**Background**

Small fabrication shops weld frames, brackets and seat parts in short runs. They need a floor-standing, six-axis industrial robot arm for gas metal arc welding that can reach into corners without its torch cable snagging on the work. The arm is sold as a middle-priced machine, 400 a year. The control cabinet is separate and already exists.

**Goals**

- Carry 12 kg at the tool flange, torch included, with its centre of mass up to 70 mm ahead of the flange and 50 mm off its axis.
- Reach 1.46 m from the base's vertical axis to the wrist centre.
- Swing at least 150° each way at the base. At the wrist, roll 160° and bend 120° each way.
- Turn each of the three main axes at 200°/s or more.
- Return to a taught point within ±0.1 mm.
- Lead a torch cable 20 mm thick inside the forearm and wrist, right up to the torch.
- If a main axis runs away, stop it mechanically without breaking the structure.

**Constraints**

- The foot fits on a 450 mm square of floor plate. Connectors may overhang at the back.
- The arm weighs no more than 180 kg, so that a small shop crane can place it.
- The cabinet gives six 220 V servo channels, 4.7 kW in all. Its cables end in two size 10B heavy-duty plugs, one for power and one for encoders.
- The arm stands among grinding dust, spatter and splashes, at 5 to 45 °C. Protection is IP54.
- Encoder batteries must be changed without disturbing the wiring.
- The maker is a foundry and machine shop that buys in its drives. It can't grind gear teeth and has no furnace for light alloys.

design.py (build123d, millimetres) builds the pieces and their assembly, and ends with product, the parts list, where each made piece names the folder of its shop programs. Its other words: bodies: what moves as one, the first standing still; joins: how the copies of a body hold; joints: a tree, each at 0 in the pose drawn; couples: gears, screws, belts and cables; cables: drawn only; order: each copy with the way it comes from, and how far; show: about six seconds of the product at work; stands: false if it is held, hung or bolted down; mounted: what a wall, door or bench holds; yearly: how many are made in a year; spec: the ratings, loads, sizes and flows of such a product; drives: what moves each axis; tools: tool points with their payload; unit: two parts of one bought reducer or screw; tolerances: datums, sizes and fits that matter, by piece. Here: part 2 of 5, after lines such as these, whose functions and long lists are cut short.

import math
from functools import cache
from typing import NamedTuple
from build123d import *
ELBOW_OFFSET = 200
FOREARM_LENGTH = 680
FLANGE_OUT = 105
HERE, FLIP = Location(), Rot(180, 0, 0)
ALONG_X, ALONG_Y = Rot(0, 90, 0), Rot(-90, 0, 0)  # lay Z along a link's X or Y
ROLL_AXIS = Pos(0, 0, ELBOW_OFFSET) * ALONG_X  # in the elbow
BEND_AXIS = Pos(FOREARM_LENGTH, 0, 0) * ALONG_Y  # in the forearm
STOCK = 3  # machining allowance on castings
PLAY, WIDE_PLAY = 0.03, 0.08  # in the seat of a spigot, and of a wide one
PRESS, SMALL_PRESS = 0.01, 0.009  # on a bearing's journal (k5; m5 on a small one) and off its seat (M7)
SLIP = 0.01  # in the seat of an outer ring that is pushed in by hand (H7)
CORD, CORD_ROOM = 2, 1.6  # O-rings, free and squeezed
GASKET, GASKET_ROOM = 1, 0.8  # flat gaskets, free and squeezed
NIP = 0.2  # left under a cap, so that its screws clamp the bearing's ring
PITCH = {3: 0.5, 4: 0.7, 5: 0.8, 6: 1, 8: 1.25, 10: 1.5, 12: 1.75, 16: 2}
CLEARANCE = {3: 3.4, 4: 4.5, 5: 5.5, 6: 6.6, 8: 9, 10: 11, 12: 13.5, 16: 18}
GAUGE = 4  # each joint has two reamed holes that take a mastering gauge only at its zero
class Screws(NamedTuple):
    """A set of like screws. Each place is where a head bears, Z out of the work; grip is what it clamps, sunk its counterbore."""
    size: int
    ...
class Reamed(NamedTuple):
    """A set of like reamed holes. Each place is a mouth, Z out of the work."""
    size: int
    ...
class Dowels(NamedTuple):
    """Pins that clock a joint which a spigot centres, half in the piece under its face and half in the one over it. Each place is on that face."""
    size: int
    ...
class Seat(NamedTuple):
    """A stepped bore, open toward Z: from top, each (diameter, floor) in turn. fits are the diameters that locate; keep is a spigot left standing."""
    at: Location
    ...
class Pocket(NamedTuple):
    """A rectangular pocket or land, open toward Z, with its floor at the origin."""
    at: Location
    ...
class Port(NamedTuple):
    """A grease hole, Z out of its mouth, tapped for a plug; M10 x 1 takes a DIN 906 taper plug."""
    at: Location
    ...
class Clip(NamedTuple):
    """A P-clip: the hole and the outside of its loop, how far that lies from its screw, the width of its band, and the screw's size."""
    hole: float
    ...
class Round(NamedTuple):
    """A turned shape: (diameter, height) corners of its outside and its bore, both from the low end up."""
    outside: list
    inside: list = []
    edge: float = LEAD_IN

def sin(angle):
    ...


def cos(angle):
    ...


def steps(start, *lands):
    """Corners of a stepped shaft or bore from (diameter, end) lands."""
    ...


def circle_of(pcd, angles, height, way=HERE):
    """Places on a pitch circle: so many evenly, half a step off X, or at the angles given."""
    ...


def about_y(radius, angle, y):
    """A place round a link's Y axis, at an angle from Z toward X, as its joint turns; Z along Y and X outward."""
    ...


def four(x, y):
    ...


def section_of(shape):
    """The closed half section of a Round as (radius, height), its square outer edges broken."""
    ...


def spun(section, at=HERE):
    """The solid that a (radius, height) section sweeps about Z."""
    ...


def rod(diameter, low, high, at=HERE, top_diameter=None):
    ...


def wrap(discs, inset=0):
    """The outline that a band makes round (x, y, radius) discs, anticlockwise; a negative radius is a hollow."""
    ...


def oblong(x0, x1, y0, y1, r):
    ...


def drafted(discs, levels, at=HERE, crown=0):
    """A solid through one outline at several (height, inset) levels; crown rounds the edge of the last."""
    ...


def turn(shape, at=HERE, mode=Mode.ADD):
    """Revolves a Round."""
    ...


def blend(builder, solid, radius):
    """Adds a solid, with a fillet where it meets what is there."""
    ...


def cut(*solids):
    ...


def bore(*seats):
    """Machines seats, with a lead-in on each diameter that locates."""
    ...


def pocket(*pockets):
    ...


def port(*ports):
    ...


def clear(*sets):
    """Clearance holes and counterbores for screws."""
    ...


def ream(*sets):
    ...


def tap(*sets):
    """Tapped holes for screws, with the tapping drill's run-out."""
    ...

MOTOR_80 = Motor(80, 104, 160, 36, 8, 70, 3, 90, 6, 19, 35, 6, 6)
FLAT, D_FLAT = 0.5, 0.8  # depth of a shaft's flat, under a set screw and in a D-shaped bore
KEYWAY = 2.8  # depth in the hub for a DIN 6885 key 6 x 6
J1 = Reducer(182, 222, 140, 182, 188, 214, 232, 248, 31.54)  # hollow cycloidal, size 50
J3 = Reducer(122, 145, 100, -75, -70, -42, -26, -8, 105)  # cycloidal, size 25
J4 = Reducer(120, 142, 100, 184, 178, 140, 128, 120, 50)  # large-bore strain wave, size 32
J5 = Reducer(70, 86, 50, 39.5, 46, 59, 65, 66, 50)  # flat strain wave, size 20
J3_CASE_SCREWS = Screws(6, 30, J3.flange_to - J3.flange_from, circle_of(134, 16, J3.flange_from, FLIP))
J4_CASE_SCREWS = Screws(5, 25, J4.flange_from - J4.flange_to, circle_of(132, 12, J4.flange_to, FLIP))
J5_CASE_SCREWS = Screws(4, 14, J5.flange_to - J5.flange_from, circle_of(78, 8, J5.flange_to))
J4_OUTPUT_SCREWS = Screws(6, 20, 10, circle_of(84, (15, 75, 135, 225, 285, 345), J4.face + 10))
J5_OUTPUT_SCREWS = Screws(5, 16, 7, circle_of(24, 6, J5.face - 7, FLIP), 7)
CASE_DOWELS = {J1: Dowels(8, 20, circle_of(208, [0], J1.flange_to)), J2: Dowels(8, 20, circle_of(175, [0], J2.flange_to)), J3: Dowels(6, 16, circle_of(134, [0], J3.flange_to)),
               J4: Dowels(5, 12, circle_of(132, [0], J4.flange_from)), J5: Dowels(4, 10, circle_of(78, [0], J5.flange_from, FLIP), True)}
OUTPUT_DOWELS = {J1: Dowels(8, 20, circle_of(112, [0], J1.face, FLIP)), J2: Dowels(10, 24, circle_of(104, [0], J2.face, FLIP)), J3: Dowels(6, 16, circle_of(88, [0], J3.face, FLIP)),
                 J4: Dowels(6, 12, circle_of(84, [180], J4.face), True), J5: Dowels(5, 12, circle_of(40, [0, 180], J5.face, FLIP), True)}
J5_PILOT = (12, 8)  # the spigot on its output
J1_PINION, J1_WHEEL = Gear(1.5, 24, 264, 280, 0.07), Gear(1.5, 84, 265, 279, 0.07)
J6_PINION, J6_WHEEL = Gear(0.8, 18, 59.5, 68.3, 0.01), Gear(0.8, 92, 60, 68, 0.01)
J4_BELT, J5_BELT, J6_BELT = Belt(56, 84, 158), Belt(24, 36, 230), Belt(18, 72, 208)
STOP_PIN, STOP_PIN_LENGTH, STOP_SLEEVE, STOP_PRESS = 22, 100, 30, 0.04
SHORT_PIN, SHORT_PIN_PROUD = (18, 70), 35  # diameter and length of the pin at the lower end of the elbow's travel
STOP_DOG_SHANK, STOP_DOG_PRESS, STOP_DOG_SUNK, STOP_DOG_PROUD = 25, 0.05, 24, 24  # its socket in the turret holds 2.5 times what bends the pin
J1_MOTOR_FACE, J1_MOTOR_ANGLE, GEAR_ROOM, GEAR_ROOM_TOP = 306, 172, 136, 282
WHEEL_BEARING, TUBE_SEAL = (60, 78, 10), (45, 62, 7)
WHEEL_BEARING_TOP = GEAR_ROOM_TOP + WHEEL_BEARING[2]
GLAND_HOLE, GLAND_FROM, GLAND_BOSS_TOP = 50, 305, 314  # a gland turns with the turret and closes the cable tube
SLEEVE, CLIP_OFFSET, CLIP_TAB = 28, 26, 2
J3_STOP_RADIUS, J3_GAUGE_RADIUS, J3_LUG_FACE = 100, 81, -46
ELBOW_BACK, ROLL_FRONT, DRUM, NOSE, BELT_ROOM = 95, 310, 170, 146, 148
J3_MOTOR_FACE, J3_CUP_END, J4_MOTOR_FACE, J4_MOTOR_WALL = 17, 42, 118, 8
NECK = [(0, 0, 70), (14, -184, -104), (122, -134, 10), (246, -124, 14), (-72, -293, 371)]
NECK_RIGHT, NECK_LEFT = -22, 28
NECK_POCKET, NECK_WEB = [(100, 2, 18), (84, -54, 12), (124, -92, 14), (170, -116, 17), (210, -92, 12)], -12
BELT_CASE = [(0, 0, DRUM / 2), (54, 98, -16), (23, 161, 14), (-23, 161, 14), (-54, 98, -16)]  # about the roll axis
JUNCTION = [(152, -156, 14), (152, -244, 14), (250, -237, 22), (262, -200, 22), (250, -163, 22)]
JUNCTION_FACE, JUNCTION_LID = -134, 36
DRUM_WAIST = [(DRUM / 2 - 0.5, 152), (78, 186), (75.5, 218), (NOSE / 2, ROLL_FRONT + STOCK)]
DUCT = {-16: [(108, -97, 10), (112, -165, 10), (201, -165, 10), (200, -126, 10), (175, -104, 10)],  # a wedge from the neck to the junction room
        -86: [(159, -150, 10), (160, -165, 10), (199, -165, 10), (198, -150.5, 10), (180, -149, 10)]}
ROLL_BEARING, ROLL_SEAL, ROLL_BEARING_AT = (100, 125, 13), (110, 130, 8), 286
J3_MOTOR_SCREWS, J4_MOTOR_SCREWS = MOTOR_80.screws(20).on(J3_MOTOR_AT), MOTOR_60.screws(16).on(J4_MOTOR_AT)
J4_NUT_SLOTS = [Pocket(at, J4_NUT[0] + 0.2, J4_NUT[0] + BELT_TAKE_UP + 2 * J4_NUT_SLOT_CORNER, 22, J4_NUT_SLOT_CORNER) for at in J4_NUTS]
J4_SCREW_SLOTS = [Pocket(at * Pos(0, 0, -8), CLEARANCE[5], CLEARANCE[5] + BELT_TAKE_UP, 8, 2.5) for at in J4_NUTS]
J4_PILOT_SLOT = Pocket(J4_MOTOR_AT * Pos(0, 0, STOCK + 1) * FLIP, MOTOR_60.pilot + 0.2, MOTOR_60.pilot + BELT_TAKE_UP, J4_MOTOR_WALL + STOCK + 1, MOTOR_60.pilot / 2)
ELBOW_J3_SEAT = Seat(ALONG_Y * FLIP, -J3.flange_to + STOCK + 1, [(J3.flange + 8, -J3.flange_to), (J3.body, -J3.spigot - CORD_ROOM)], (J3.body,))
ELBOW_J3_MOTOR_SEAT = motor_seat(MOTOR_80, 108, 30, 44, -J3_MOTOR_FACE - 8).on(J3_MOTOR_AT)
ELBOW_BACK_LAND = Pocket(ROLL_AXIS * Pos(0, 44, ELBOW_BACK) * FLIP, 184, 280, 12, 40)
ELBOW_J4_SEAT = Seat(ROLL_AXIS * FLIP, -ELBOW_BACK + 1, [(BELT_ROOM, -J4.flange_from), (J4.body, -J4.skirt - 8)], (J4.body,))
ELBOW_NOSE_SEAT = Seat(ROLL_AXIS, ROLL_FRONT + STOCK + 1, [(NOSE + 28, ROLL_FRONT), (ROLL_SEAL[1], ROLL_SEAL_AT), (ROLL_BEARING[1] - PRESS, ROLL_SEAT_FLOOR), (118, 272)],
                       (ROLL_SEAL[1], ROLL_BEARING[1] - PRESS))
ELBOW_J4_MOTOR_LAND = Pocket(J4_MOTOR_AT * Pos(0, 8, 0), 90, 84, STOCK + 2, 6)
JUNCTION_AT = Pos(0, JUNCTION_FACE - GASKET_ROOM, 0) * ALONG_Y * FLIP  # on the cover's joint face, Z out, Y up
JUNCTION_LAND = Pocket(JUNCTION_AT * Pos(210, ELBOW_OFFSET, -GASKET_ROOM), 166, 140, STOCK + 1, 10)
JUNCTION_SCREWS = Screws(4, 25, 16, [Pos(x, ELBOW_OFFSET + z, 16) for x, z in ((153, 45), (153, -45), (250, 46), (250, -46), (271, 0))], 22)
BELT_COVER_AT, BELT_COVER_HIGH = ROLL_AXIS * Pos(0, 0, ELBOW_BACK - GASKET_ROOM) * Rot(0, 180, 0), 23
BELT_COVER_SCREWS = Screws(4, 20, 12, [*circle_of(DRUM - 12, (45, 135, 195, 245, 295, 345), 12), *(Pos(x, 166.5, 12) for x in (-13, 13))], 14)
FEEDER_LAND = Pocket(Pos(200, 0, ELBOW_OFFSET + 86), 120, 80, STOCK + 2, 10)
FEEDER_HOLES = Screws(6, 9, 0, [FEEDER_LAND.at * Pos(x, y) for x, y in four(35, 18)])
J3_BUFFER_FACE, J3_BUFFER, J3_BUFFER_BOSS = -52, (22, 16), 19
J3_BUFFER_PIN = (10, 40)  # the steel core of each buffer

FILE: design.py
J3_BUFFERS = Reamed(J3_BUFFER_PIN[0], J3_BUFFER_PIN[1] - J3_BUFFER[1],
                    [Pos(J3_STOP_RADIUS * cos(a), J3_BUFFER_FACE, J3_STOP_RADIUS * sin(a)) * ALONG_Y * FLIP for a in (8, 24)])
# The wrist's four leads cross J4 as one spiral cable: laid up in a jacket of PUR, 55 Shore D, that is heat-set to a coil round the roll tube, greased, and gripped at both ends.
# The coil opens and closes with the joint like a torsion spring, between the tube and the bore
COIL_JACKET, COIL_RADIUS, COIL_WRAP = 11, 46, 1380  # its mean radius and degrees of wrap as it is heat-set, and as it lies at the zero of J4
COIL_FROM, COIL_TO, COIL_TAIL = 208, 263, 12  # its fixed and its turning grip, along the roll axis, and the degrees that its jacket runs on past the latter
LEAD_LUG = Seat(Pos(COIL_FROM, -88, 226) * ALONG_Y * FLIP, 12, [(16, 0)])  # in the junction room
DUCT_EXIT = Seat(Pos(170, 0, 118) * ALONG_Y, NECK_WEB + 1, [(22, -26)])  # into the neck's pocket
J3_VENT = Port(ALONG_Y * Rot(0, 0, 180) * Pos(J3.flange / 2 + 2.5, 0, 3) * ALONG_X, 45)
LEAD_BOX_AT = Pos(140, NECK_WEB, 62) * ALONG_Y
LEAD_BOX_SCREWS = Screws(4, 8, 3, [Pos(x, 0, 3) for x in (-26, 26)])
HOSE_PAD_FACE, HOSE_PAD = NECK_RIGHT - 6, [(116, 30), (150, 53)]
HOSE_PAD_HOLES = Screws(5, 6, 0, [Pos(x, HOSE_PAD_FACE, z) * ALONG_Y * FLIP for x, z in HOSE_PAD])
J4_GAUGE_RADIUS, J4_GAUGE_BOSS = 78, 6
ELBOW_J3_GAUGE = Reamed(GAUGE, -J3.flange_to, [about_y(J3_GAUGE_RADIUS, 180, J3.flange_to + 1) * FLIP])
ELBOW_J4_GAUGE = Reamed(GAUGE, 13, [ROLL_AXIS * Pos(0, J4_GAUGE_RADIUS, ROLL_FRONT)])


def gauge_boss(start, end, frame=HERE):
    """On the left of the roll joint, between two stations along it."""
    outline = oblong(start, end, -J4_GAUGE_BOSS, J4_GAUGE_BOSS, 2.5)
    return drafted(outline, [(NOSE / 2 - 6, -0.4), (J4_GAUGE_RADIUS + J4_GAUGE_BOSS, 0)], frame * ALONG_Y, crown=2)


def duct(wall):
    return Solid.make_loft([wrap(discs, wall).moved(ALONG_Y * Pos(0, 0, y)) for y, discs in DUCT.items()], ruled=True)


@cache
def elbow_skin():
    with BuildSketch(Plane.XZ) as drum:
        with BuildLine():
            Spline(*DRUM_WAIST, tangents=[(0, 1), (-0.02, 1)])
            Polyline(DRUM_WAIST[-1], (0, ROLL_FRONT + STOCK), (0, J4_MOTOR_FACE), (DRUM_WAIST[0][0], J4_MOTOR_FACE), DRUM_WAIST[0])
        make_face()
    with BuildPart() as elbow:
        revolve(drum.sketch.moved(ROLL_AXIS * Rot(0, 0, 180)), Axis.Z.located(ROLL_AXIS))
        blend(elbow, drafted(JUNCTION, [(-20, -3), (JUNCTION_FACE - STOCK, 0)], ALONG_Y), 14)
        blend(elbow, Part() + [drafted(NECK, [(0, 0), (side, 1)], ALONG_Y, crown=6) for side in (NECK_LEFT, NECK_RIGHT)], 9)
        add(duct(0))
        case = drafted(BELT_CASE, [(ELBOW_BACK - STOCK, 0), (J4_MOTOR_FACE + 10, 0)], ROLL_AXIS)
        add(case.split(Plane((J4_MOTOR_FACE + 5, 0, 0), z_dir=(-1, -0.017, 0))))
        add(rod(J3.flange + 3, J3.flange_to - STOCK, 0, ALONG_Y, J3.flange + 5))
        cup = rod(J3.flange + 5, 0, J3_CUP_END, top_diameter=J3.flange - 3)
        add(cup.fillet(12, cup.edges().filter_by(GeomType.CIRCLE).sort_by(Axis.Z)[-1:]).moved(ALONG_Y))
        add(drafted([(41, 0, 8), (40, 22, 8), (-40, 22, 8), (-41, 0, 8), (-40, -22, 8), (40, -22, 8)], [(-24, -3), (STOCK, 0)], FEEDER_LAND.at))
        boss = [(p.position.X, -p.position.Z, J3_BUFFER_BOSS / 2) for p in J3_BUFFERS.places]
        add(drafted(boss, [(NECK_RIGHT + 2, -7), (NECK_RIGHT - 4, -2), (NECK_RIGHT - 12, -0.5), (J3_BUFFER_FACE, 0)], ALONG_Y))  # carries both buffers
        add(drafted(oblong(-10, 10, 68, J3_GAUGE_RADIUS + 6, 3), [(0, 0), (J3.flange_to + 2, 0.6)], ALONG_Y))  # carries the gauge hole
        add(drafted(oblong(-18, 18, 66, 79, 3), [(0, 0), (J3.flange_to + 4, 0.6)], ALONG_Y * Rot(0, 0, 70)))  # pad on the cup's back
        add(gauge_boss(ROLL_FRONT - 11, ROLL_FRONT + STOCK, Pos(0, 0, ELBOW_OFFSET)))
        add(drafted([(x, -z, 7) for x, z in HOSE_PAD], [(NECK_RIGHT + 2, -1), (HOSE_PAD_FACE, 0)], ALONG_Y))  # pad for a hose clip
    return elbow.part


@cache
def elbow_cores():
    """The roll bore with the belt room and the junction room; the elbow bore."""
    with BuildPart() as junction:
        add(drafted(JUNCTION, [(-30, 8), (JUNCTION_FACE - 30, 7)], ALONG_Y))
        add(duct(8).split(Plane((0, NECK_RIGHT - 2, 0), z_dir=(0, -1, 0))))
        cut(rod(J4.body + 22, 100, J4.skirt + 12, ROLL_AXIS), rod(DRUM - 4, 100, 156, ROLL_AXIS), rod(ROLL_SEAL[1] + 10, 272, ROLL_FRONT, ROLL_AXIS))
        add([rod(14, -120, 40, JUNCTION_AT * Pos(p.position.X, p.position.Y)) for p in JUNCTION_SCREWS.places], mode=Mode.SUBTRACT)
        cut(drafted([(0, 0, 14), (0, 30, 14)], [(0, 0), (LEAD_LUG.top, 0.4)], LEAD_LUG.at))
    with BuildPart() as roll:
        turn(Round(steps(ELBOW_BACK - 35, (BELT_ROOM - 2 * STOCK, J4.flange_from - STOCK), (J4.body - 2 * STOCK, J4.skirt + 6), (132, 274), (112, ROLL_FRONT + 35)), edge=0), ROLL_AXIS)
        add(drafted([(0, 0, 43), (0, J4_BELT.centres, 31)], [(ELBOW_BACK - 35, 0), (J4_MOTOR_FACE - J4_MOTOR_WALL, 0)], ROLL_AXIS))
        add(junction.part)
    joint = Round(steps(-60, (J3.body - 2 * STOCK, J3.spigot - 1), (76, 2), (38, J3_MOTOR_FACE + STOCK), (102, 70)), edge=0)
    return [roll.part, spun(section_of(joint), ALONG_Y), drafted(NECK_POCKET, [(55, 0), (NECK_WEB, 2)], ALONG_Y, crown=4)]


def make_elbow_housing():
    with BuildPart() as elbow:
        add(elbow_skin())
        cut(*elbow_cores())
        pocket(ELBOW_BACK_LAND, ELBOW_J4_MOTOR_LAND, JUNCTION_LAND, FEEDER_LAND, J4_PILOT_SLOT, *J4_NUT_SLOTS, *J4_SCREW_SLOTS)
        bore(ELBOW_J3_SEAT, ELBOW_J3_MOTOR_SEAT, ELBOW_J4_SEAT, ELBOW_NOSE_SEAT, DUCT_EXIT, LEAD_LUG)
        port(J3_VENT)
        ream(ELBOW_J3_GAUGE, ELBOW_J4_GAUGE, J3_BUFFERS, CASE_DOWELS[J3].over.on(ALONG_Y), CASE_DOWELS[J4].over.on(ROLL_AXIS))
        tap(J3_CASE_SCREWS.on(ALONG_Y), J4_CASE_SCREWS.on(ROLL_AXIS), J3_MOTOR_SCREWS, JUNCTION_SCREWS.on(JUNCTION_AT),
            BELT_COVER_SCREWS.on(BELT_COVER_AT), FEEDER_HOLES, HOSE_PAD_HOLES, LEAD_BOX_SCREWS.on(LEAD_BOX_AT))
    return elbow.part


# ---------------------------------------------------------------- forearm; the leg's outline is (x, z)
LEG = [(FOREARM_LENGTH, 0, 61), (400, -1008, 1100), (362, 54, 38), (338, 14, 12), (400, -556, -560)]
SIDEWAYS = Rot(90, 0, 0)  # lays X and Y on the link's X and Z, with Z to the right
FORK_HALF, FORK_COVER_HIGH, LEFT_LEG, RIGHT_LEG, LEFT_BOSS, BRIDGE_END = 73, 19, 58, -64, 44, 500
ROOT_BACK, ROOT_FACE, ROOT_SEAT, ROLL_BORE = ROLL_FRONT + 1, 326, 315, 56
LEG_STEP = [(490, -84, 2), (612, -84, 2), (566, -80, 20), (490, -62, 2)]  # the right leg is thicker behind the wrist
CHANNEL_HALF, CHANNEL_ROOF = 49, 28
WRIST_MOTOR_UP, WRIST_MOTOR_FACE, MOTOR_PLATE = 56, 58, (80, 42, 5)
J5_MOTOR_X, J6_MOTOR_X = (FOREARM_LENGTH - math.sqrt(belt.centres ** 2 - WRIST_MOTOR_UP ** 2) for belt in (J5_BELT, J6_BELT))
J5_MOTOR_AT = Pos(J5_MOTOR_X, WRIST_MOTOR_FACE, WRIST_MOTOR_UP) * SIDEWAYS * Rot(0, 0, 180)
J6_MOTOR_AT = Pos(J6_MOTOR_X, -WRIST_MOTOR_FACE, WRIST_MOTOR_UP) * ALONG_Y
PLATE_SCREWS = Screws(4, 12, MOTOR_PLATE[2], [Pos(x, y, -MOTOR_PLATE[2]) * FLIP for x, y in four(33, 12)])
PLATE_LANDS = [Pocket(at * FLIP, MOTOR_PLATE[0] + 8, MOTOR_PLATE[1] + 3, 20, 4) for at in (J5_MOTOR_AT, J6_MOTOR_AT)]
ROOT_SPREAD, ROOT_STOCK = 120, 2
ROOT_SCREWS = Screws(6, 25, ROOT_FACE - ROOT_SEAT, circle_of(78, range(-ROOT_SPREAD, ROOT_SPREAD + 1, 30), ROOT_FACE))
ROOT_CUTTER, ROOT_CUTTER_WIDTH, ROOT_CUTTER_PATH = 45, 6, 23  # a disc cutter faces the screws' seat from behind, through the root's bore, and clears their heads
ROOT_DOWEL = Dowels(6, 12, circle_of(86, [45], ROOT_SEAT))
LEAD_WAY, LEAD_WAY_END, LEAD_WAY_RADIUS = (13, 20, 6), 344, 40.5  # the wrist motors' leads pass the roll joint here with their plugs on
LEAD_WAY_AT = Pos(-LEAD_WAY_RADIUS, 0)
# Under the covers, a window in each wall lets the fingers in to the plugs of the motor that is mounted on the other
PLUG_WINDOWS = {1: [(380, 68, 6), (354, 68, 6), (344, 54, 6), (344, 42, 6), (380, 42, 6)], -1: oblong(440, 486, 38, 74, 6)}
FORK_SCREW_POINTS = [(335, 18), (398, 10.5), (472, 6), (546, -9), (620, -33), (712, -44), (731, 19), (648, 56.5), (575, 71.5), (503, 80.5), (430, 85.5), (336, 70)]

FORK_SCREWS = Screws(4, 16, 9, [Pos(x, z, 9) for x, z in FORK_SCREW_POINTS], FORK_COVER_HIGH - 8)
LEFT_FORK_SCREWS = FORK_SCREWS._replace(places=[Pos(x, -z, 9) for x, z in FORK_SCREW_POINTS])
RIGHT_COVER_AT, LEFT_COVER_AT = Pos(0, -FORK_HALF - GASKET_ROOM, 0) * SIDEWAYS, Pos(0, FORK_HALF + GASKET_ROOM, 0) * ALONG_Y
FORK_LANDS = [Pocket(at * Pos(540, 15 * side, -GASKET_ROOM), 436, 180, STOCK + 1, 10) for at, side in ((RIGHT_COVER_AT, 1), (LEFT_COVER_AT, -1))]
TIP_BEARING = (50, 65, 7)
FORK_J5_SEAT = Seat(BEND_AXIS, FORK_HALF + 1, [(J5.flange + 4, J5.flange_from), (J5.body, LEFT_BOSS - 1)], (J5.body,))
# Bored in line with the reducer's seat. The outer ring floats in it, so that the reducer alone places the wrist.
FORK_BEARING_SEAT = Seat(BEND_AXIS * FLIP, FORK_HALF, [(TIP_BEARING[1] + SLIP, -RIGHT_LEG - 1)], (TIP_BEARING[1] + SLIP,))
ROOT_RECESS = Seat(ALONG_X * FLIP, -ROOT_BACK + STOCK + 1, [(NOSE + 28, -ROOT_BACK), (ROLL_BEARING[0] + WIDE_PLAY, -ROOT_SEAT), (ROLL_BORE, -ROOT_FACE - ROOT_STOCK - 1)],
                   (ROLL_BEARING[0] + WIDE_PLAY,))
ROOT_LEAD_WAY = Pocket(ALONG_X * LEAD_WAY_AT * Pos(0, 0, LEAD_WAY_END) * FLIP, *LEAD_WAY[:2], LEAD_WAY_END - ROOT_SEAT, LEAD_WAY[2])
J5_GAUGE_RADIUS = 42  # under the right cover, and plugged
FORK_J4_GAUGE = Reamed(GAUGE, 11, [ALONG_X * Pos(0, J4_GAUGE_RADIUS, ROOT_BACK) * FLIP])
FORK_J5_GAUGE = Reamed(GAUGE, FORK_HALF + RIGHT_LEG + 1, [BEND_AXIS * Pos(0, J5_GAUGE_RADIUS, -FORK_HALF) * FLIP])


@cache
def forearm_skin():
    with BuildPart() as forearm:
        turn(Round(steps(ROOT_BACK - STOCK, (NOSE - 1, ROOT_FACE - 4)) + [(NOSE - 8, 392)], edge=0), ALONG_X)
        cut(spun([(0, -80), (72.5, -80), (70, 0), (72.5, 80), (0, 80)], Pos(396, 0, -66) * ALONG_Y))  # the scoop under the root
        add(drafted(LEG, [(-FORK_HALF - STOCK, 0), (0, -2.5), (FORK_HALF + STOCK, 0)], SIDEWAYS))
        add(gauge_boss(ROOT_BACK - STOCK, ROOT_BACK + 10))
    return forearm.part


@cache
def forearm_cores():
    """The cable channel with the fork's gap, and the motor room in the arch."""
    with BuildPart() as gap:
        flare = [(BRIDGE_END + 22, RIGHT_LEG + 22, 22), (780, RIGHT_LEG + 4, 4), (780, LEFT_LEG - 4, 4), (BRIDGE_END + 22, LEFT_LEG - 22, 22)]
        add(drafted(flare, [(-100, 0), (120, 0)]))
        cut(drafted(LEG_STEP, [(-110, 0), (130, 0)]))
        cut(spun([(0, LEFT_BOSS), (56, LEFT_BOSS), (60.5, LEFT_BOSS + 4), (60.5, FORK_HALF), (0, FORK_HALF)], BEND_AXIS))
        add(drafted(oblong(-CHANNEL_ROOF, 100, -CHANNEL_HALF, CHANNEL_HALF, 14), [(ROOT_FACE + ROOT_STOCK, 0), (BRIDGE_END + 30, 0)], ALONG_X))
        add(rod(ROLL_BORE - 2 * STOCK, ROOT_BACK - 35, ROOT_FACE + ROOT_STOCK + 1, ALONG_X))
    with BuildPart() as room:
        add(drafted(oblong(338, 490, CHANNEL_ROOF + 6, 83, 10), [(-50, 0), (50, 0)], SIDEWAYS))
        add([drafted(oblong(-25, 25, -21.5, 21.5, 3), [(-6, 0), (12, 0)], at) for at in (J5_MOTOR_AT, J6_MOTOR_AT)])
        add([drafted(oblong(346, 490, 20, 76, 10), [(side * (WRIST_MOTOR_FACE + STOCK), 0), (side * 100, 1)], SIDEWAYS) for side in (1, -1)])
        add([drafted(window, [(side * 48, 0), (side * 98, 0)], SIDEWAYS) for side, window in PLUG_WINDOWS.items()])
    return [gap.part + rod(J5.body - 2 * STOCK, 0, 100, BEND_AXIS) + rod(54, -100, 0, BEND_AXIS), *room.part.solids()]


def make_forearm():
    ends = [p.position for p in circle_of(2 * ROOT_CUTTER_PATH, (-ROOT_SPREAD, ROOT_SPREAD), 0)]
    with BuildSketch(Plane(ALONG_X).offset(ROOT_FACE)) as screw_seat:
        Circle(ROOT_CUTTER_PATH + ROOT_CUTTER / 2)
        Polygon((0, 0), (3 * ends[1].X, 3 * ends[1].Y), (-ROOT_CUTTER - ROOT_CUTTER_PATH, 0), (3 * ends[0].X, 3 * ends[0].Y), align=None, mode=Mode.SUBTRACT)
        with Locations(*ends):
            Circle(ROOT_CUTTER / 2)
    with BuildPart() as forearm:
        add(forearm_skin())
        cut(*forearm_cores())
        pocket(*FORK_LANDS, *PLATE_LANDS, ROOT_LEAD_WAY)
        bore(ROOT_RECESS, FORK_J5_SEAT, FORK_BEARING_SEAT)
        extrude(screw_seat.sketch, ROOT_CUTTER_WIDTH, dir=(1, 0, 0), mode=Mode.SUBTRACT)
        ream(FORK_J4_GAUGE, FORK_J5_GAUGE, ROOT_DOWEL.over.on(ALONG_X), CASE_DOWELS[J5].over.on(BEND_AXIS))
        clear(ROOT_SCREWS.on(ALONG_X))
        tap(FORK_SCREWS.on(RIGHT_COVER_AT), LEFT_FORK_SCREWS.on(LEFT_COVER_AT), J5_CASE_SCREWS.on(BEND_AXIS), PLATE_SCREWS.on(J5_MOTOR_AT), PLATE_SCREWS.on(J6_MOTOR_AT))
    return forearm.part


# ---------------------------------------------------------------- wrist body
WRIST_RING, WRIST_BACK, WRIST_FRONT, CHEEK_INNER, LEFT_CHEEK, RIGHT_CHEEK = 112, 47, 84, 26, LEFT_BOSS - 1.5, RIGHT_LEG + 1.5
RIGHT_CHEEK_OUTLINE, LEFT_CHEEK_OUTLINE = [(0, 0, 58), (64, -10, 18), (64, 10, 18)], [(0, 0, 35), (58, -16, 14), (58, 16, 14)]
FLANGE_BEARING, FLANGE_BEARING_AT, WHEEL_SEAL, FLANGE_SEAL, TOOL_BORE = (60, 90, 13), 69, (50, 58, 4), (70, 82, 5), 45
WHEEL_SEAL_AT = 55
SHAFT_BEARING, SHAFT_BEARINGS_AT, BEVEL_ROOM = (8, 22, 7), (17, 50), 34
SHAFT_SHOULDER = SHAFT_BEARINGS_AT[1] + SHAFT_BEARING[2]
COUNTERSHAFT_Y = -(J6_PINION.pitch + J6_WHEEL.pitch) / 2
COUNTERSHAFT_AT = Pos(0, COUNTERSHAFT_Y, 0) * ALONG_X
# The countershaft is built up on the bench in an eccentric bush, and slid in from the back of the right cheek
BUSH, BUSH_FROM, BUSH_ENTRY, BUSH_CAP_AT, ECCENTRIC = 26, 12, 30, -46, Pos(-0.2, 0)
BUSH_AT = COUNTERSHAFT_AT * ECCENTRIC
BUSH_SCREW, BUSH_SCREW_AT = (6, 25), BUSH_AT * Pos(0, 0, sum(SHAFT_BEARINGS_AT) / 2 + 3.5) * Rot(0, -90, 0) * Pos(0, 0, (BUSH - PLAY) / 2)
BUSH_SCREW_FLAT, BUSH_SCREW_WALL = 10, 27  # a flat cast in the sloping cheek, on which the drill starts square
RETAINER_GROOVE = FLANGE_BEARING[1] + 3 * CORD
WRIST_FLANGE_SEAT = Seat(ALONG_X, WRIST_FRONT + STOCK + 1, [
    (WRIST_RING + 6, WRIST_FRONT), (RETAINER_GROOVE, WRIST_FRONT + NIP - CORD_ROOM), (FLANGE_BEARING[1], FLANGE_BEARING_AT), (J6_WHEEL.tip + 2, J6_WHEEL.low - 1),
    (WHEEL_SEAL[1], WHEEL_SEAL_AT), (TOOL_BORE + 1, WRIST_BACK - 3)], (FLANGE_BEARING[1], WHEEL_SEAL[1]))
WRIST_BUSH_SEAT = Seat(BUSH_AT * FLIP, 60, [(BUSH_ENTRY, -BUSH_FROM), (BUSH, -SHAFT_SHOULDER), (17.5, -FLANGE_BEARING_AT - 1)], (BUSH,))
WRIST_LEFT_SEAT = Seat(ALONG_Y, WRIST_RING / 2 + 1, [(126, LEFT_CHEEK), (J5.output + 2, J5.face)])
WRIST_RIGHT_SEAT = Seat(ALONG_Y * FLIP, -RIGHT_CHEEK + STOCK + 1, [(176, -RIGHT_CHEEK), (BEVEL_ROOM, CHEEK_INNER - 2)], (BEVEL_ROOM,))
WRIST_PILOT = Seat(ALONG_Y * FLIP, 1 - CHEEK_INNER, [(J5_PILOT[0], -J5.face - 1)])  # bored in line with the trunnion's seat
WRIST_GAUGE = Reamed(GAUGE, 8, [ALONG_Y * Pos(0, J5_GAUGE_RADIUS, RIGHT_CHEEK) * FLIP])
TRUNNION_SCREWS = Screws(3, 14, 7, circle_of(42, 4, RIGHT_CHEEK - 7, FLIP), 4)
WRIST_PORTS = [Port(side * Pos(64, 0, WRIST_RING / 2), 19, 5, PITCH[5], 5) for side in (HERE, FLIP)]
RETAINER_TOP, RETAINER_PCD = WRIST_FRONT + 5, 103
RETAINER_SCREWS = Screws(4, 14, RETAINER_TOP - WRIST_FRONT, circle_of(RETAINER_PCD, 8, RETAINER_TOP))
RETAINER_DOWEL = Dowels(3, 8, circle_of(RETAINER_PCD, [0], WRIST_FRONT))


@cache
def wrist_skin():
    with BuildPart() as wrist:
        turn(Round([(WRIST_RING - 30, WRIST_BACK), (WRIST_RING - 8, WRIST_BACK + 7), (WRIST_RING, WRIST_BACK + 17), (WRIST_RING, WRIST_FRONT + STOCK)], edge=0), ALONG_X)
        add(drafted(RIGHT_CHEEK_OUTLINE, [(RIGHT_CHEEK - STOCK, 0), (-44, 1), (-CHEEK_INNER, 11)], ALONG_Y, crown=3))
        add(drafted(LEFT_CHEEK_OUTLINE, [(LEFT_CHEEK + STOCK, 0), (CHEEK_INNER + 1, 2)], ALONG_Y, crown=3))
        cut(rod(BUSH_SCREW_FLAT, BUSH_SCREW_WALL, BUSH_SCREW_WALL + 10, BUSH_SCREW_AT, BUSH_SCREW_FLAT + 1))
    return wrist.part


def wrist_cores():
    """The rough bore of the ring."""
    return [spun(section_of(Round(steps(0, (TOOL_BORE - 5, J6_WHEEL.low + 2), (70, FLANGE_BEARING_AT + STOCK), (84, WRIST_FRONT + 28)), edge=0)), ALONG_X)]


def make_wrist_body():
    with BuildPart() as wrist:
        add(wrist_skin())
        cut(*wrist_cores())
        bore(WRIST_FLANGE_SEAT, WRIST_BUSH_SEAT, WRIST_LEFT_SEAT, WRIST_RIGHT_SEAT, WRIST_PILOT)
        cut(rod(BUSH_SCREW[0], -2, BUSH_SCREW_WALL + 1, BUSH_SCREW_AT))
        ream(WRIST_GAUGE, OUTPUT_DOWELS[J5].over.on(ALONG_Y), RETAINER_DOWEL.under.on(ALONG_X))
        clear(J5_OUTPUT_SCREWS.on(ALONG_Y))
        port(*WRIST_PORTS)
        tap(TRUNNION_SCREWS.on(ALONG_Y), RETAINER_SCREWS.on(ALONG_X))
    return wrist.part


# ---------------------------------------------------------------- cast covers: joint face on z = 0
COVER_WALL = 4  # the raw inside of the fork covers clears all that turns by 3.8 or more
DISC, DISC_THICK, DISC_SUNK = 96, 1.5, 0.5
GUIDE_SEAT, GUIDE_RIM, GUIDE_RIM_THICK, GUIDE_LAND = 56, 70, 4, BELT_COVER_HIGH - 2
BELT_COVER_SEAT = Seat(HERE, BELT_COVER_HIGH + 1, [(GUIDE_RIM + 1, GUIDE_LAND), (GUIDE_SEAT, 8)], (GUIDE_SEAT,))
GUIDE_SCREWS = Screws(3, 10, GUIDE_RIM_THICK, circle_of(63.5, 4, GUIDE_LAND + GUIDE_RIM_THICK))
JUNCTION_OUTLINE = [(x, -y, r) for x, y, r in JUNCTION[::-1]]
JUNCTION_POSTS = 24  # height of the posts' ends over the cover's joint face
JUNCTION_BLOCK_AT = Pos(222, ELBOW_OFFSET - 10, JUNCTION_POSTS) * FLIP
JUNCTION_BLOCK_SCREWS = Screws(4, 10, 3, [Pos(0, y, 3) for y in (-28, 28)])
JUNCTION_INLET = (JUNCTION[0][0] - JUNCTION[0][2], ELBOW_OFFSET - 20, SLEEVE / 2 + 1.5)
INLET_WIDE, SPARE_INLET = 10, Pos(0, 40)  # a second notch, with a blind grommet, is kept for the user's lines
TRUNKS = [(13, 5, 0), (9, -7, 0)]  # power and encoders of J3 to J6, side by side in the sleeve: diameter and place
TRUNK_CLAMP, TRUNK_CLAMP_AT = (14, 50, 19), Pos(176, JUNCTION_INLET[1] + 2, JUNCTION_POSTS) * FLIP  # takes their pull off the plug block
TRUNK_CLAMP_SCREWS = Screws(4, 25, TRUNK_CLAMP[2], [Pos(0, y, TRUNK_CLAMP[2]) for y in (-18, 18)])
JUNCTION_POST_HOLES = [JUNCTION_BLOCK_SCREWS.on(JUNCTION_BLOCK_AT), TRUNK_CLAMP_SCREWS.on(TRUNK_CLAMP_AT)]
JUNCTION_NOTCHES = [Pos(p.position.X, p.position.Y) * Rot(0, 0, a) for p, a in zip(JUNCTION_SCREWS.places, (90, -90, 75, -75, 0))]  # open each screw's recess to the side


def dish(outline, height, lean, crown, screws, posts=(), boss=(12, 15), wall=COVER_WALL):
    """A cover as cast, with stock on its joint face and a boss for each screw."""
    with BuildPart() as room:
        add(drafted(outline, [(-STOCK - 1, wall), (height - wall, wall + lean)], crown=max(crown - wall, 2)))
        add([rod(boss[0], -STOCK - 2, height, Pos(p.position.X, p.position.Y), boss[1]) for p in screws.places], mode=Mode.SUBTRACT)
        cut(*posts)
    with BuildPart() as cover:
        add(drafted(outline, [(-STOCK, -0.1), (height, lean)], crown=crown))
        cut(room.part)
    return cover.part


def face_cover(casting, screws):
    """Inside BuildPart: the casting with its joint face milled and its screw holes."""
    add(casting)
    split(bisect_by=Plane.XY)
    clear(screws)


@cache
def fork_cover_casting():
    with BuildPart() as cover:
        add(dish(LEG, FORK_COVER_HIGH, 1, 6, FORK_SCREWS))
        cut(rod(DISC + 0.6, FORK_COVER_HIGH - DISC_SUNK, FORK_COVER_HIGH + 1, Pos(FOREARM_LENGTH, 0), DISC + 1))
    return cover.part


def make_right_fork_cover():
    with BuildPart() as cover:
        face_cover(fork_cover_casting(), FORK_SCREWS)
    return cover.part


def make_left_fork_cover():
    with BuildPart() as cover:
        face_cover(fork_cover_casting().mirror(Plane.XZ), LEFT_FORK_SCREWS)
    return cover.part


@cache
def belt_cover_casting():
    return dish(BELT_CASE, BELT_COVER_HIGH, 1.5, 6, BELT_COVER_SCREWS, posts=[rod(GUIDE_RIM + 2, 10, BELT_COVER_HIGH, top_diameter=GUIDE_RIM + 8)])


def make_belt_cover():
    with BuildPart() as cover:
        face_cover(belt_cover_casting(), BELT_COVER_SCREWS)
        bore(BELT_COVER_SEAT)
        tap(GUIDE_SCREWS)
    return cover.part


def junction_inlets():
    """The notch through which the harness comes in, and the spare one."""
    x, y, z = JUNCTION_INLET
    return [drafted([(-z, 0, SLEEVE / 2 + 1), (10, 0, SLEEVE / 2 + 2)], [(-12, 0), (16, 0)], at * Pos(x, y, 0) * ALONG_X) for at in (HERE, SPARE_INLET)]


@cache
def junction_cover_casting():
    with BuildPart() as cover:
        posts = [rod(12, JUNCTION_POSTS - JUNCTION_LID - s.grip, -s.grip, place, 10) for s in JUNCTION_POST_HOLES for place in s.places]
        posts += [drafted([(0, 0, 8), (14, 0, 8)], [(-STOCK - 2, 0), (JUNCTION_LID, -1)], at) for at in JUNCTION_NOTCHES]
        add(dish(JUNCTION_OUTLINE, JUNCTION_LID, 6, 3, JUNCTION_SCREWS, posts, boss=(14, 14)))
        cut(*junction_inlets(), *(drafted([(0, 0, 4.5), (16, 0, 4.5)], [(JUNCTION_SCREWS.grip + 2, 0), (JUNCTION_LID + 1, -0.5)], at) for at in JUNCTION_NOTCHES))
    return cover.part


def make_inlet_grommet(cables):
    """Fills the notch and seals round each cable."""
    x, y, z = JUNCTION_INLET
    with BuildPart() as grommet:
        with BuildSketch(Plane.YZ.offset(x - 1)):
            with Locations((y, 0)):
                SlotCenterToCenter(2 * z, SLEEVE + 4, rotation=90)
            split(bisect_by=Plane.XZ, keep=Keep.BOTTOM)
            for d, side, _ in cables:
                with Locations((y - side, z)):
                    Circle(d / 2, mode=Mode.SUBTRACT)
        extrude(amount=INLET_WIDE)
    return grommet.part


def make_junction_cover():
    with BuildPart() as cover:
        face_cover(junction_cover_casting(), JUNCTION_SCREWS)
        tap(*JUNCTION_POST_HOLES)
    return cover.part


GASKET_BAND, GASKET_EAR = 5.5, 8


def gasket(outline, screws):
    """A band along a cover's outline, with an ear round each screw."""
    holes = [(p.position.X, p.position.Y) for p in screws.places]
    with BuildPart() as band:
        with BuildSketch():
            add(Face(wrap(outline), [wrap(outline, GASKET_BAND)]))
            with Locations(*holes):
                Circle(GASKET_EAR)
                Circle(CLEARANCE[screws.size] / 2, mode=Mode.SUBTRACT)
            add(Face(wrap(outline)), mode=Mode.INTERSECT)
        extrude(amount=GASKET)
    return band.part


def make_fork_gasket():
    return gasket(LEG, FORK_SCREWS)


def make_belt_gasket():
    return gasket(BELT_CASE, BELT_COVER_SCREWS)


def make_junction_gasket():
    return gasket(JUNCTION_OUTLINE, JUNCTION_SCREWS)


# ---------------------------------------------------------------- gears, shafts and tubes
def tooth_half_angle(radius, module, teeth, backlash, shift=0):
    """Half the angle that an involute tooth of 20 degrees fills at a radius."""
    def involute(r):
        a = math.acos(min(module * teeth / 2 * cos(20) / r, 1))
        return math.tan(a) - a
    thickness = module * (math.pi / 2 + 2 * shift * sin(20) / cos(20)) - backlash
    return math.degrees(thickness / (module * teeth) + involute(module * teeth / 2) - involute(radius))


def hob(gear):
    """Inside BuildPart: cuts the tooth gaps, with a tooth on X."""
    root, outer = gear.pitch / 2 - 1.25 * gear.module, gear.tip / 2 + 0.05
    start = max(gear.pitch / 2 * cos(20), root + 0.2 * gear.module)
    flank = [(r, 180 / gear.teeth - tooth_half_angle(r, gear.module, gear.teeth, gear.backlash)) for r in (start, (start + outer) / 2, outer)]
    left, right = ([(r * cos(a), side * r * sin(a)) for r, a in [(root, 0.8 * flank[0][1]), *flank]] for side in (1, -1))
    with BuildSketch() as gap:
        with BuildLine():
            Polyline(left[1], left[0], right[0], right[1])
            ThreePointArc(*right[1:])
            Polyline(right[-1], (outer + 1, 0), left[-1])
            ThreePointArc(*left[:0:-1])
        make_face()
    with BuildSketch(Plane.XY.offset(gear.low)) as gaps:
        with PolarLocations(0, gear.teeth, 180 / gear.teeth):
            add(gap.sketch)
    extrude(gaps.sketch, gear.high - gear.low, dir=(0, 0, 1), mode=Mode.SUBTRACT)


def keyway(diameter, low, high):
    """Inside BuildPart: a hub's keyway for a DIN 6885 key 6 x 6, on X."""
    add(Solid.make_box(diameter / 2 + KEYWAY, 6, high - low, Plane((0, -3, low))), mode=Mode.SUBTRACT)


def flat(diameter, low, high, depth=FLAT, at=HERE):
    """Inside BuildPart: a flat on X for a set screw, a D-shaped bore or a spanner."""
    add(Solid.make_box(depth + 1, diameter, high - low, Plane((diameter / 2 - depth, -diameter / 2, low))).moved(at), mode=Mode.SUBTRACT)


def d_bore(diameter, low, high):
    """Inside BuildPart: a bore that fits a shaft with a flat on X."""
    cut(rod(diameter, low, high).split(Plane((diameter / 2 - D_FLAT + SLIP, 0, 0), z_dir=(-1, 0, 0))))


def turned_piece(shape, clearing=(), tapped=()):
    with BuildPart() as piece:
        turn(shape)
        clear(*clearing)
        tap(*tapped)
    return piece.part


CABLE_TUBE_BORE, CABLE_TUBE_TOP, J1_THROUGH = 40, GLAND_FROM - 4, 48
TUBE_GROOVE = (J1.face + 4, J1.face + 6.7)  # for the O-ring that keeps the J1 grease in
CABLE_TUBE = Round(steps(J1.face - 6, (72, J1.face), (J1_THROUGH - PLAY, TUBE_GROOVE[0]), (J1_THROUGH - 2 * CORD_ROOM, TUBE_GROOVE[1]), (J1_THROUGH - PLAY, J1.face + 10),
                         (TUBE_SEAL[0], CABLE_TUBE_TOP)), steps(J1.face - 6, (CABLE_TUBE_BORE, CABLE_TUBE_TOP)), 0.3)
LINER_BORE, LINER_FLARE, LINER_FROM, LINER_TOP = 36, 42, J1.face - 10, CABLE_TUBE_TOP + 2.5  # the harness twists in acetal, and leaves it by a bell mouth
TUBE_LINER = Round(steps(LINER_FROM, (CABLE_TUBE_BORE + 0.08, CABLE_TUBE_TOP), (TUBE_SEAL[0] - 1, LINER_TOP)),
                   [(LINER_BORE + 2, LINER_FROM), (LINER_BORE, LINER_FROM + 3), (LINER_BORE, LINER_TOP - 6), (LINER_BORE + 2, LINER_TOP - 2), (LINER_FLARE, LINER_TOP)], 0.3)
TUBE_CABLES = [(13, -1, -11), (9, -12, -4), (8, -8, 9), (6, 13, -3), (10, 2, 12), (6, 12, 7)]  # diameter and place: both trunks, then power and encoder of J1 and J2
WRIST_LEADS = [(4, x, y) for x, y in four(2.3, 2.3)]  # power and encoder of J5 and J6
CABLE_TUBE_SCREWS = Screws(4, 14, 6, circle_of(60, 4, J1.face - 6, FLIP))
J1_INPUT_FLANGE, J1_INPUT_TOP = 96, 264
CENTRE_GEAR = Round(steps(J1_INPUT_TOP - 2, (110, J1_WHEEL.low), (J1_WHEEL.tip, J1_WHEEL.high), (66, GEAR_ROOM_TOP), (WHEEL_BEARING[0] + PRESS, WHEEL_BEARING_TOP)),
                    steps(J1_INPUT_TOP - 2, (J1_INPUT_FLANGE, J1_INPUT_TOP), (50, WHEEL_BEARING_TOP)))
CENTRE_GEAR_SCREWS = Screws(5, 16, 9, circle_of(82, 6, J1_INPUT_TOP + 9), 6.5)
PINION_TOP = J1_MOTOR_FACE + MOTOR_80.shoulder
PINION = Round(steps(J1_PINION.low, (J1_PINION.tip, J1_PINION.high), (31, PINION_TOP)), steps(J1_PINION.low, (MOTOR_80.shaft, PINION_TOP)))
PINION_WASHER = Round(steps(J1_PINION.low - 3, (27, J1_PINION.low)), steps(J1_PINION.low - 3, (CLEARANCE[6], J1_PINION.low)), 0.3)
PINION_SCREW = Screws(6, 20, 10, [Pos(0, 0, J1_PINION.low - 3) * FLIP])
J2_INPUT_END, J3_INPUT_END = -59, -62
J2_INPUT_SCREW = Screws(8, 50, 36, [Pos(0, 0, J2_INPUT_END) * FLIP])
J3_INPUT_SCREW = Screws(6, 55, 44, [Pos(0, 0, J3_INPUT_END) * FLIP])
ROLL_PILOT, GUIDE_BUSH, GUIDE_SEAL = 64, (55, 60, 20), (55, 63, 5)  # carry and seal the guide tube's front end
GUIDE_SEAL_AT = ROOT_SEAT - GUIDE_SEAL[2]
GUIDE_BUSH_AT = GUIDE_SEAL_AT - GUIDE_BUSH[2]
ROLL_WAIST, ROLL_SHOULDER_AT = 66, ROLL_BEARING_AT - 6
# A slit ring, twisted open and sprung in behind a rib, keeps the coil off the heads of the hub's screws and out of the gap round the hub
GUARD, GUARD_THICK, GUARD_SLIT, GUARD_AT = 116, 1.5, 1.5, J4.face + J4_OUTPUT_SCREWS.grip + J4_OUTPUT_SCREWS.size
GUARD_RIB, GUARD_RIB_FROM, GUARD_RIB_TO = 70, GUARD_AT + 2, GUARD_AT + 4
# A clip on a collar grips the coil's turning end, a quarter of a turn ahead of the lead way
CLIP_COLLAR, CLIP_COLLAR_FROM, COIL_CLIP_RADIUS, COIL_CLIP_ANGLE = 76, 270, 37, 270
COIL_CLIP = Clip(COIL_JACKET, COIL_JACKET + 3, 12, 9, 4)
COIL_CLIP_AT = Rot(0, 0, COIL_CLIP_ANGLE) * Pos(COIL_CLIP_RADIUS, 0, COIL_TO + COIL_CLIP.offset) * ALONG_X * Rot(0, 0, -90)
COIL_CLIP_SCREW = Screws(COIL_CLIP.screw, 10, CLIP_TAB, [Pos(0, 0, CLIP_TAB)])
COIL_CLIP_SEAT = Pocket(COIL_CLIP_AT * Pos(0, 1), 30, ROLL_SHOULDER_AT - CLIP_COLLAR_FROM + 2, 2, 5)
ROLL_TUBE = Round(steps(J4.face - 3, (ROLL_PILOT - PLAY, J4.face), (J4.output, J4.face + 10), (ROLL_WAIST, GUARD_RIB_FROM), (GUARD_RIB, GUARD_RIB_TO), (ROLL_WAIST, CLIP_COLLAR_FROM),
                        (CLIP_COLLAR, ROLL_SHOULDER_AT), (108, ROLL_BEARING_AT), (ROLL_BEARING[0] + PRESS, ROOT_SEAT)),
                  steps(J4.face - 3, (ROLL_BORE, GUIDE_BUSH_AT), (GUIDE_BUSH[1], GUIDE_SEAL_AT), (GUIDE_SEAL[1], ROOT_SEAT)))
TUBE_LEAD_WAY = Pocket(LEAD_WAY_AT * Pos(0, 0, CLIP_COLLAR_FROM - 1), *LEAD_WAY[:2], ROOT_SEAT - CLIP_COLLAR_FROM + 1, LEAD_WAY[2])
SEAL_RING_FROM, SEAL_RING_TO = ROLL_BEARING_AT + ROLL_BEARING[2], ROOT_BACK - 0.5  # the roll seal's hardened track, with a cone to lead the lip on
SEAL_RING = Round(steps(SEAL_RING_FROM, (ROLL_SEAL[0], SEAL_RING_TO - 4)) + [(ROLL_SEAL[0] - 3, SEAL_RING_TO)], steps(SEAL_RING_FROM, (ROLL_BEARING[0] - 0.03, SEAL_RING_TO)))
KEY_HOLE = 6.5  # lets a driver through the hub to the screws behind it
GUIDE_BACK, GUIDE_END, GUIDE_WAIST = ELBOW_BACK - GASKET_ROOM - GUIDE_LAND, ROOT_FACE - 4, 54
GUIDE_GROOVE = (GUIDE_BACK + 4, GUIDE_BACK + 6.7)
GUIDE_TUBE = Round(steps(GUIDE_BACK - GUIDE_RIM_THICK, (GUIDE_RIM, GUIDE_BACK), (GUIDE_SEAT - PLAY, GUIDE_GROOVE[0]), (GUIDE_SEAT - 2 * CORD_ROOM, GUIDE_GROOVE[1]), (GUIDE_SEAT - PLAY, GUIDE_BACK + 10))
                   + steps(GUIDE_BACK + 10, (GUIDE_WAIST, GUIDE_BUSH_AT - 8)) + steps(GUIDE_BUSH_AT - 5, (GUIDE_BUSH[0] - 2 * PLAY, GUIDE_END - 4)) + [(GUIDE_BUSH[0] - 2, GUIDE_END)],
                   steps(GUIDE_BACK - GUIDE_RIM_THICK, (50, GUIDE_END)), 0.3)
GUIDE_RIM_SCREWS = GUIDE_SCREWS.on(ROLL_AXIS.inverse() * BELT_COVER_AT)
# At the peak 28 N m of J6 the bearings next to the bevel pinion and to the spur pinion each carry about 0.9 kN, against static ratings of 1.96 and 1.37 kN.
SHIM, BEVEL_WHEEL_TOE = 0.5, 6
BEVEL_WHEEL_BACK = SHAFT_BEARINGS_AT[0] - SHIM

COUNTERSHAFT = Round(steps(BEVEL_WHEEL_TOE + NIP, (SHAFT_BEARING[0] - SLIP, BEVEL_WHEEL_BACK), (SHAFT_BEARING[0] + SMALL_PRESS, SHAFT_SHOULDER), (11, J6_PINION.low), (J6_PINION.tip, J6_PINION.high)), edge=0.3)
SHAFT_WASHER = (4.3, 12, 1)
SHAFT_SCREW = Screws(4, 8, SHAFT_WASHER[2] + NIP, [Pos(0, 0, BEVEL_WHEEL_TOE - SHAFT_WASHER[2]) * FLIP])
SPACER = Round(steps(SHAFT_BEARINGS_AT[0] + SHAFT_BEARING[2], (11, SHAFT_BEARINGS_AT[1])), steps(SHAFT_BEARINGS_AT[0] + SHAFT_BEARING[2], (8.1, SHAFT_BEARINGS_AT[1])), 0.2)
# The bush is pushed in until the shaft has no end play, turned by its tommy hole through the trunnion's bore, and locked by a set screw.
BUSH_TO, TOMMY_HOLE, TOMMY_HOLE_AT = SHAFT_SHOULDER - 0.5, 2.5, Pos(0, 0, BUSH_FROM + 2.5) * ALONG_Y * FLIP
BUSH_BLANK = Round([(BUSH - 1.5, BUSH_FROM), (BUSH + 0.5, BUSH_FROM + 1), (BUSH + 0.5, BUSH_TO - 1), (BUSH - 1.5, BUSH_TO)],
                   steps(BUSH_FROM, (19, SHAFT_BEARINGS_AT[0]), (SHAFT_BEARING[1] + SLIP, BUSH_TO)), 0.3)
BEVEL_BEARING, PULLEY_BEARING, TRUNNION_END, TRUNNION_NOSE = (10, 26, 8), (10, 22, 6), RIGHT_CHEEK + 3, 30
BEVEL_BEARING_AT = TRUNNION_END - BEVEL_BEARING[2]
BEVEL_SPACER = Round(steps(BEVEL_BEARING_AT - 4, (13, BEVEL_BEARING_AT)), steps(BEVEL_BEARING_AT - 4, (10.1, BEVEL_BEARING_AT)), 0.2)
PULLEY_BEARING_AT = BEVEL_SPACER.outside[0][1] - PULLEY_BEARING[2]
TRUNNION = Round(steps(PULLEY_BEARING_AT, (TRUNNION_NOSE, -FORK_HALF), (TIP_BEARING[0] + PRESS, TIP_BEARING[2] - FORK_HALF), (54, RIGHT_CHEEK), (BEVEL_ROOM - PLAY, TRUNNION_END)),
                 steps(PULLEY_BEARING_AT, (PULLEY_BEARING[1] + SLIP, BEVEL_SPACER.outside[0][1]), (20, BEVEL_BEARING_AT), (BEVEL_BEARING[1] + SLIP, TRUNNION_END)), 0.3)
FLANGE_BACK = FLANGE_BEARING_AT + FLANGE_BEARING[2]
WHEEL_END = FLANGE_BACK + 3
OUTPUT_GEAR = Round(steps(WHEEL_SEAL_AT + 0.5, (WHEEL_SEAL[0], J6_WHEEL.low), (J6_WHEEL.tip, J6_WHEEL.high), (69, FLANGE_BEARING_AT), (FLANGE_BEARING[0], WHEEL_END - NIP)),
                    steps(WHEEL_SEAL_AT + 0.5, (TOOL_BORE, WHEEL_END - NIP)), 0.4)
TOOL_FLANGE = Round(steps(FLANGE_BACK, (FLANGE_SEAL[0], FLANGE_OUT)), steps(FLANGE_BACK, (FLANGE_BEARING[0] + PLAY, WHEEL_END), (TOOL_BORE, FLANGE_OUT)))
FLANGE_SCREWS = Screws(3, 20, 13, circle_of(53, range(15, 360, 60), WHEEL_END + 13), 8)
RETAINER = Round(steps(FLANGE_BACK, (FLANGE_BEARING[1] - PLAY, WRIST_FRONT + NIP), (WRIST_RING, RETAINER_TOP)), steps(FLANGE_BACK, (78, RETAINER_TOP - FLANGE_SEAL[2]), (FLANGE_SEAL[1], RETAINER_TOP)), 0.4)
TOOL_SCREWS = Screws(4, 22, 14, circle_of(60, range(45, 360, 60), 14), 8)  # from the tool face
TOOL_DOWEL, TOOL_DOWEL_AT = (4, 10), circle_of(61, [30], 0)[0]
FLANGE_DOWEL = Dowels(3, 8, circle_of(53, [45], WHEEL_END))
RETAINER_GAUGE = Reamed(GAUGE, RETAINER_TOP - WRIST_FRONT, circle_of(RETAINER_PCD, [180], RETAINER_TOP))  # an angle gauge joins these two
FLANGE_GAUGE = Reamed(GAUGE, 4, [Pos(-FLANGE_SEAL[0] / 2, 0, RETAINER_TOP + 8) * Rot(0, -90, 0)])
STOP_PIN_SHAPE = Round(steps(-STOP_PIN_LENGTH, (STOP_PIN + STOP_PRESS, 0)), edge=1)
SHORT_PIN_SHAPE = Round(steps(-SHORT_PIN[1], (SHORT_PIN[0] + STOP_PRESS, 0)), edge=1)
STOP_DOG = Round(steps(-STOP_DOG_SUNK, (STOP_DOG_SHANK + STOP_DOG_PRESS, 0), (STOP_PIN, STOP_DOG_PROUD)), edge=0.8)


def make_cable_tube():
    return turned_piece(CABLE_TUBE, [CABLE_TUBE_SCREWS])


def make_tube_liner():
    return turned_piece(TUBE_LINER)


@cache
def make_stop_pin():
    return turned_piece(STOP_PIN_SHAPE)


def make_short_stop_pin():
    return turned_piece(SHORT_PIN_SHAPE)


def make_stop_dog():
    return turned_piece(STOP_DOG)


def make_centre_gear():
    with BuildPart() as gear:
        turn(CENTRE_GEAR)
        clear(CENTRE_GEAR_SCREWS)
        hob(J1_WHEEL)
    return gear.part


def make_pinion():
    with BuildPart() as pinion:
        turn(PINION)
        keyway(MOTOR_80.shaft, J1_PINION.low, PINION_TOP)
        hob(J1_PINION)
    return pinion.part


def make_pinion_washer():
    return turned_piece(PINION_WASHER)


def make_roll_tube():
    with BuildPart() as tube:
        turn(ROLL_TUBE)
        clear(J4_OUTPUT_SCREWS)
        tap(ROOT_SCREWS, COIL_CLIP_SCREW.on(COIL_CLIP_AT))
        add([rod(KEY_HOLE, ROLL_BEARING_AT - 7, ROOT_SEAT, Pos(p.position.X, p.position.Y)) for p in J4_OUTPUT_SCREWS.places], mode=Mode.SUBTRACT)
        pocket(TUBE_LEAD_WAY, COIL_CLIP_SEAT)
        ream(OUTPUT_DOWELS[J4].over, ROOT_DOWEL.under)
    return tube.part


def make_coil_guard():
    with BuildPart() as guard:
        with BuildSketch(Plane.XY.offset(GUARD_AT)):
            Circle(GUARD / 2)
            Circle(ROLL_WAIST / 2 + 0.15, mode=Mode.SUBTRACT)
            Rectangle(GUARD, GUARD_SLIT, align=(Align.MIN, Align.CENTER), mode=Mode.SUBTRACT)
        extrude(amount=GUARD_THICK)
        fillet(guard.edges().filter_by(Axis.Z).group_by(Axis.X)[-1], 3)
    return guard.part


def make_seal_ring():
    return turned_piece(SEAL_RING)


def make_guide_tube():
    return turned_piece(GUIDE_TUBE, [GUIDE_RIM_SCREWS])


def make_countershaft():
    with BuildPart() as shaft:
        turn(COUNTERSHAFT)
        flat(SHAFT_BEARING[0], BEVEL_WHEEL_TOE, BEVEL_WHEEL_BACK, D_FLAT)
        tap(SHAFT_SCREW)
        hob(J6_PINION)
    return shaft.part


def make_eccentric_bush():
    """About the axis of its bore."""
    with BuildPart() as bush:
        turn(BUSH_BLANK)
        add(rod(BUSH - PLAY, BUSH_FROM, BUSH_TO, ECCENTRIC), mode=Mode.INTERSECT)
        cut(rod(TOMMY_HOLE, 0, BUSH, TOMMY_HOLE_AT))
    return bush.part


def make_bevel_spacer():
    return turned_piece(BEVEL_SPACER)


def make_spacer():
    return turned_piece(SPACER)


def make_trunnion():
    return turned_piece(TRUNNION, [TRUNNION_SCREWS])


def make_output_gear():
    with BuildPart() as gear:
        turn(OUTPUT_GEAR)
        tap(FLANGE_SCREWS)
        ream(FLANGE_DOWEL.under)
        hob(J6_WHEEL)
    return gear.part


def make_tool_flange():
    with BuildPart() as flange:
        turn(TOOL_FLANGE)
        clear(FLANGE_SCREWS)
        tap(TOOL_SCREWS.on(Pos(0, 0, FLANGE_OUT)))
        cut(rod(TOOL_DOWEL[0], FLANGE_OUT - TOOL_DOWEL[1] / 2, FLANGE_OUT, TOOL_DOWEL_AT))
        ream(FLANGE_DOWEL.over, FLANGE_GAUGE)
    return flange.part


def make_bearing_retainer():
    with BuildPart() as retainer:
        turn(RETAINER)
        clear(RETAINER_SCREWS)
        ream(RETAINER_DOWEL.over, RETAINER_GAUGE)
    return retainer.part


def make_wrist_disc():
    with BuildPart() as disc:
        Cylinder(DISC / 2, DISC_THICK, align=(Align.CENTER, Align.CENTER, Align.MIN))
    return disc.part


# ---------------------------------------------------------------- torch: heights from the tool face
class Layer(NamedTuple):
    """One of the tubes that lie in each other along the neck: where it starts, and how far it runs past the neck's end."""
    outside: float
    bore: float
    start: float
    beyond: float


INSULATOR_TOP, SENSOR_RING, SENSOR_BODY, SENSOR_TOP, BOOT_TOP, SENSOR_BORE = 22, 48, 54, 104, 126, 25
SENSOR_OUTLET = Rot(0, 0, -55) * Pos(30, 0, 76) * ALONG_X
INSULATOR = Round(steps(-3, (TOOL_BORE - 0.1, 0), (72, INSULATOR_TOP)), steps(-3, (22, INSULATOR_TOP)), 0.8)
SENSOR_SCREWS = Screws(4, 16, 9, circle_of(33, 4, INSULATOR_TOP - 9, FLIP), 17)
NECK_BEND_AT, NECK_RADIUS, NECK_BEND, NECK_RUN = 186, 80, 22, 30
NECK_END = Pos(-NECK_RADIUS, 0, NECK_BEND_AT) * Rot(0, -NECK_BEND, 0) * Pos(NECK_RADIUS, 0, NECK_RUN)
HOLDER_END, TIP_LENGTH, TIP_SHANK, GAS_HOLE, GAS_HOLE_AT = 76, 30, 8, 2.5, 52
# Jacket, insulation and core are slid together straight and bent as one. The gas flows between the core and the wire's liner.
JACKET, NECK_INSULATION, NECK_CORE, WIRE_LINER = Layer(20, 16, 132, -2.5), Layer(16, 12, 128, 1), Layer(12, 7, 108, 10), Layer(4.5, 2, 101, HOLDER_END - TIP_SHANK)
CORE_LEAD_IN, CORE_LEAD_ANGLE = 2, 20  # takes the core into the stem's O-ring without shaving it (ISO 3601-2)
CORE_NOSE = Round([(NECK_CORE.outside - 2 * CORE_LEAD_IN * sin(CORE_LEAD_ANGLE) / cos(CORE_LEAD_ANGLE), NECK_CORE.start),
                   *steps(NECK_CORE.start + CORE_LEAD_IN, (NECK_CORE.outside, NECK_BEND_AT))], edge=0)
TORCH_THREAD, TORCH_PITCH, TORCH_CORE, CORE_THREAD = 12, 1, 10.9, 9  # M12 x 1: on the core, the holder and the torch cable's nipple
SOCKET_FROM, SOCKET_SHOULDER, SOCKET_TOP, SOCKET_BORE, NECK_SEAT, NUT_THREAD, NUT_FLATS = 95, 140, 156, 21, 23, 30, 36
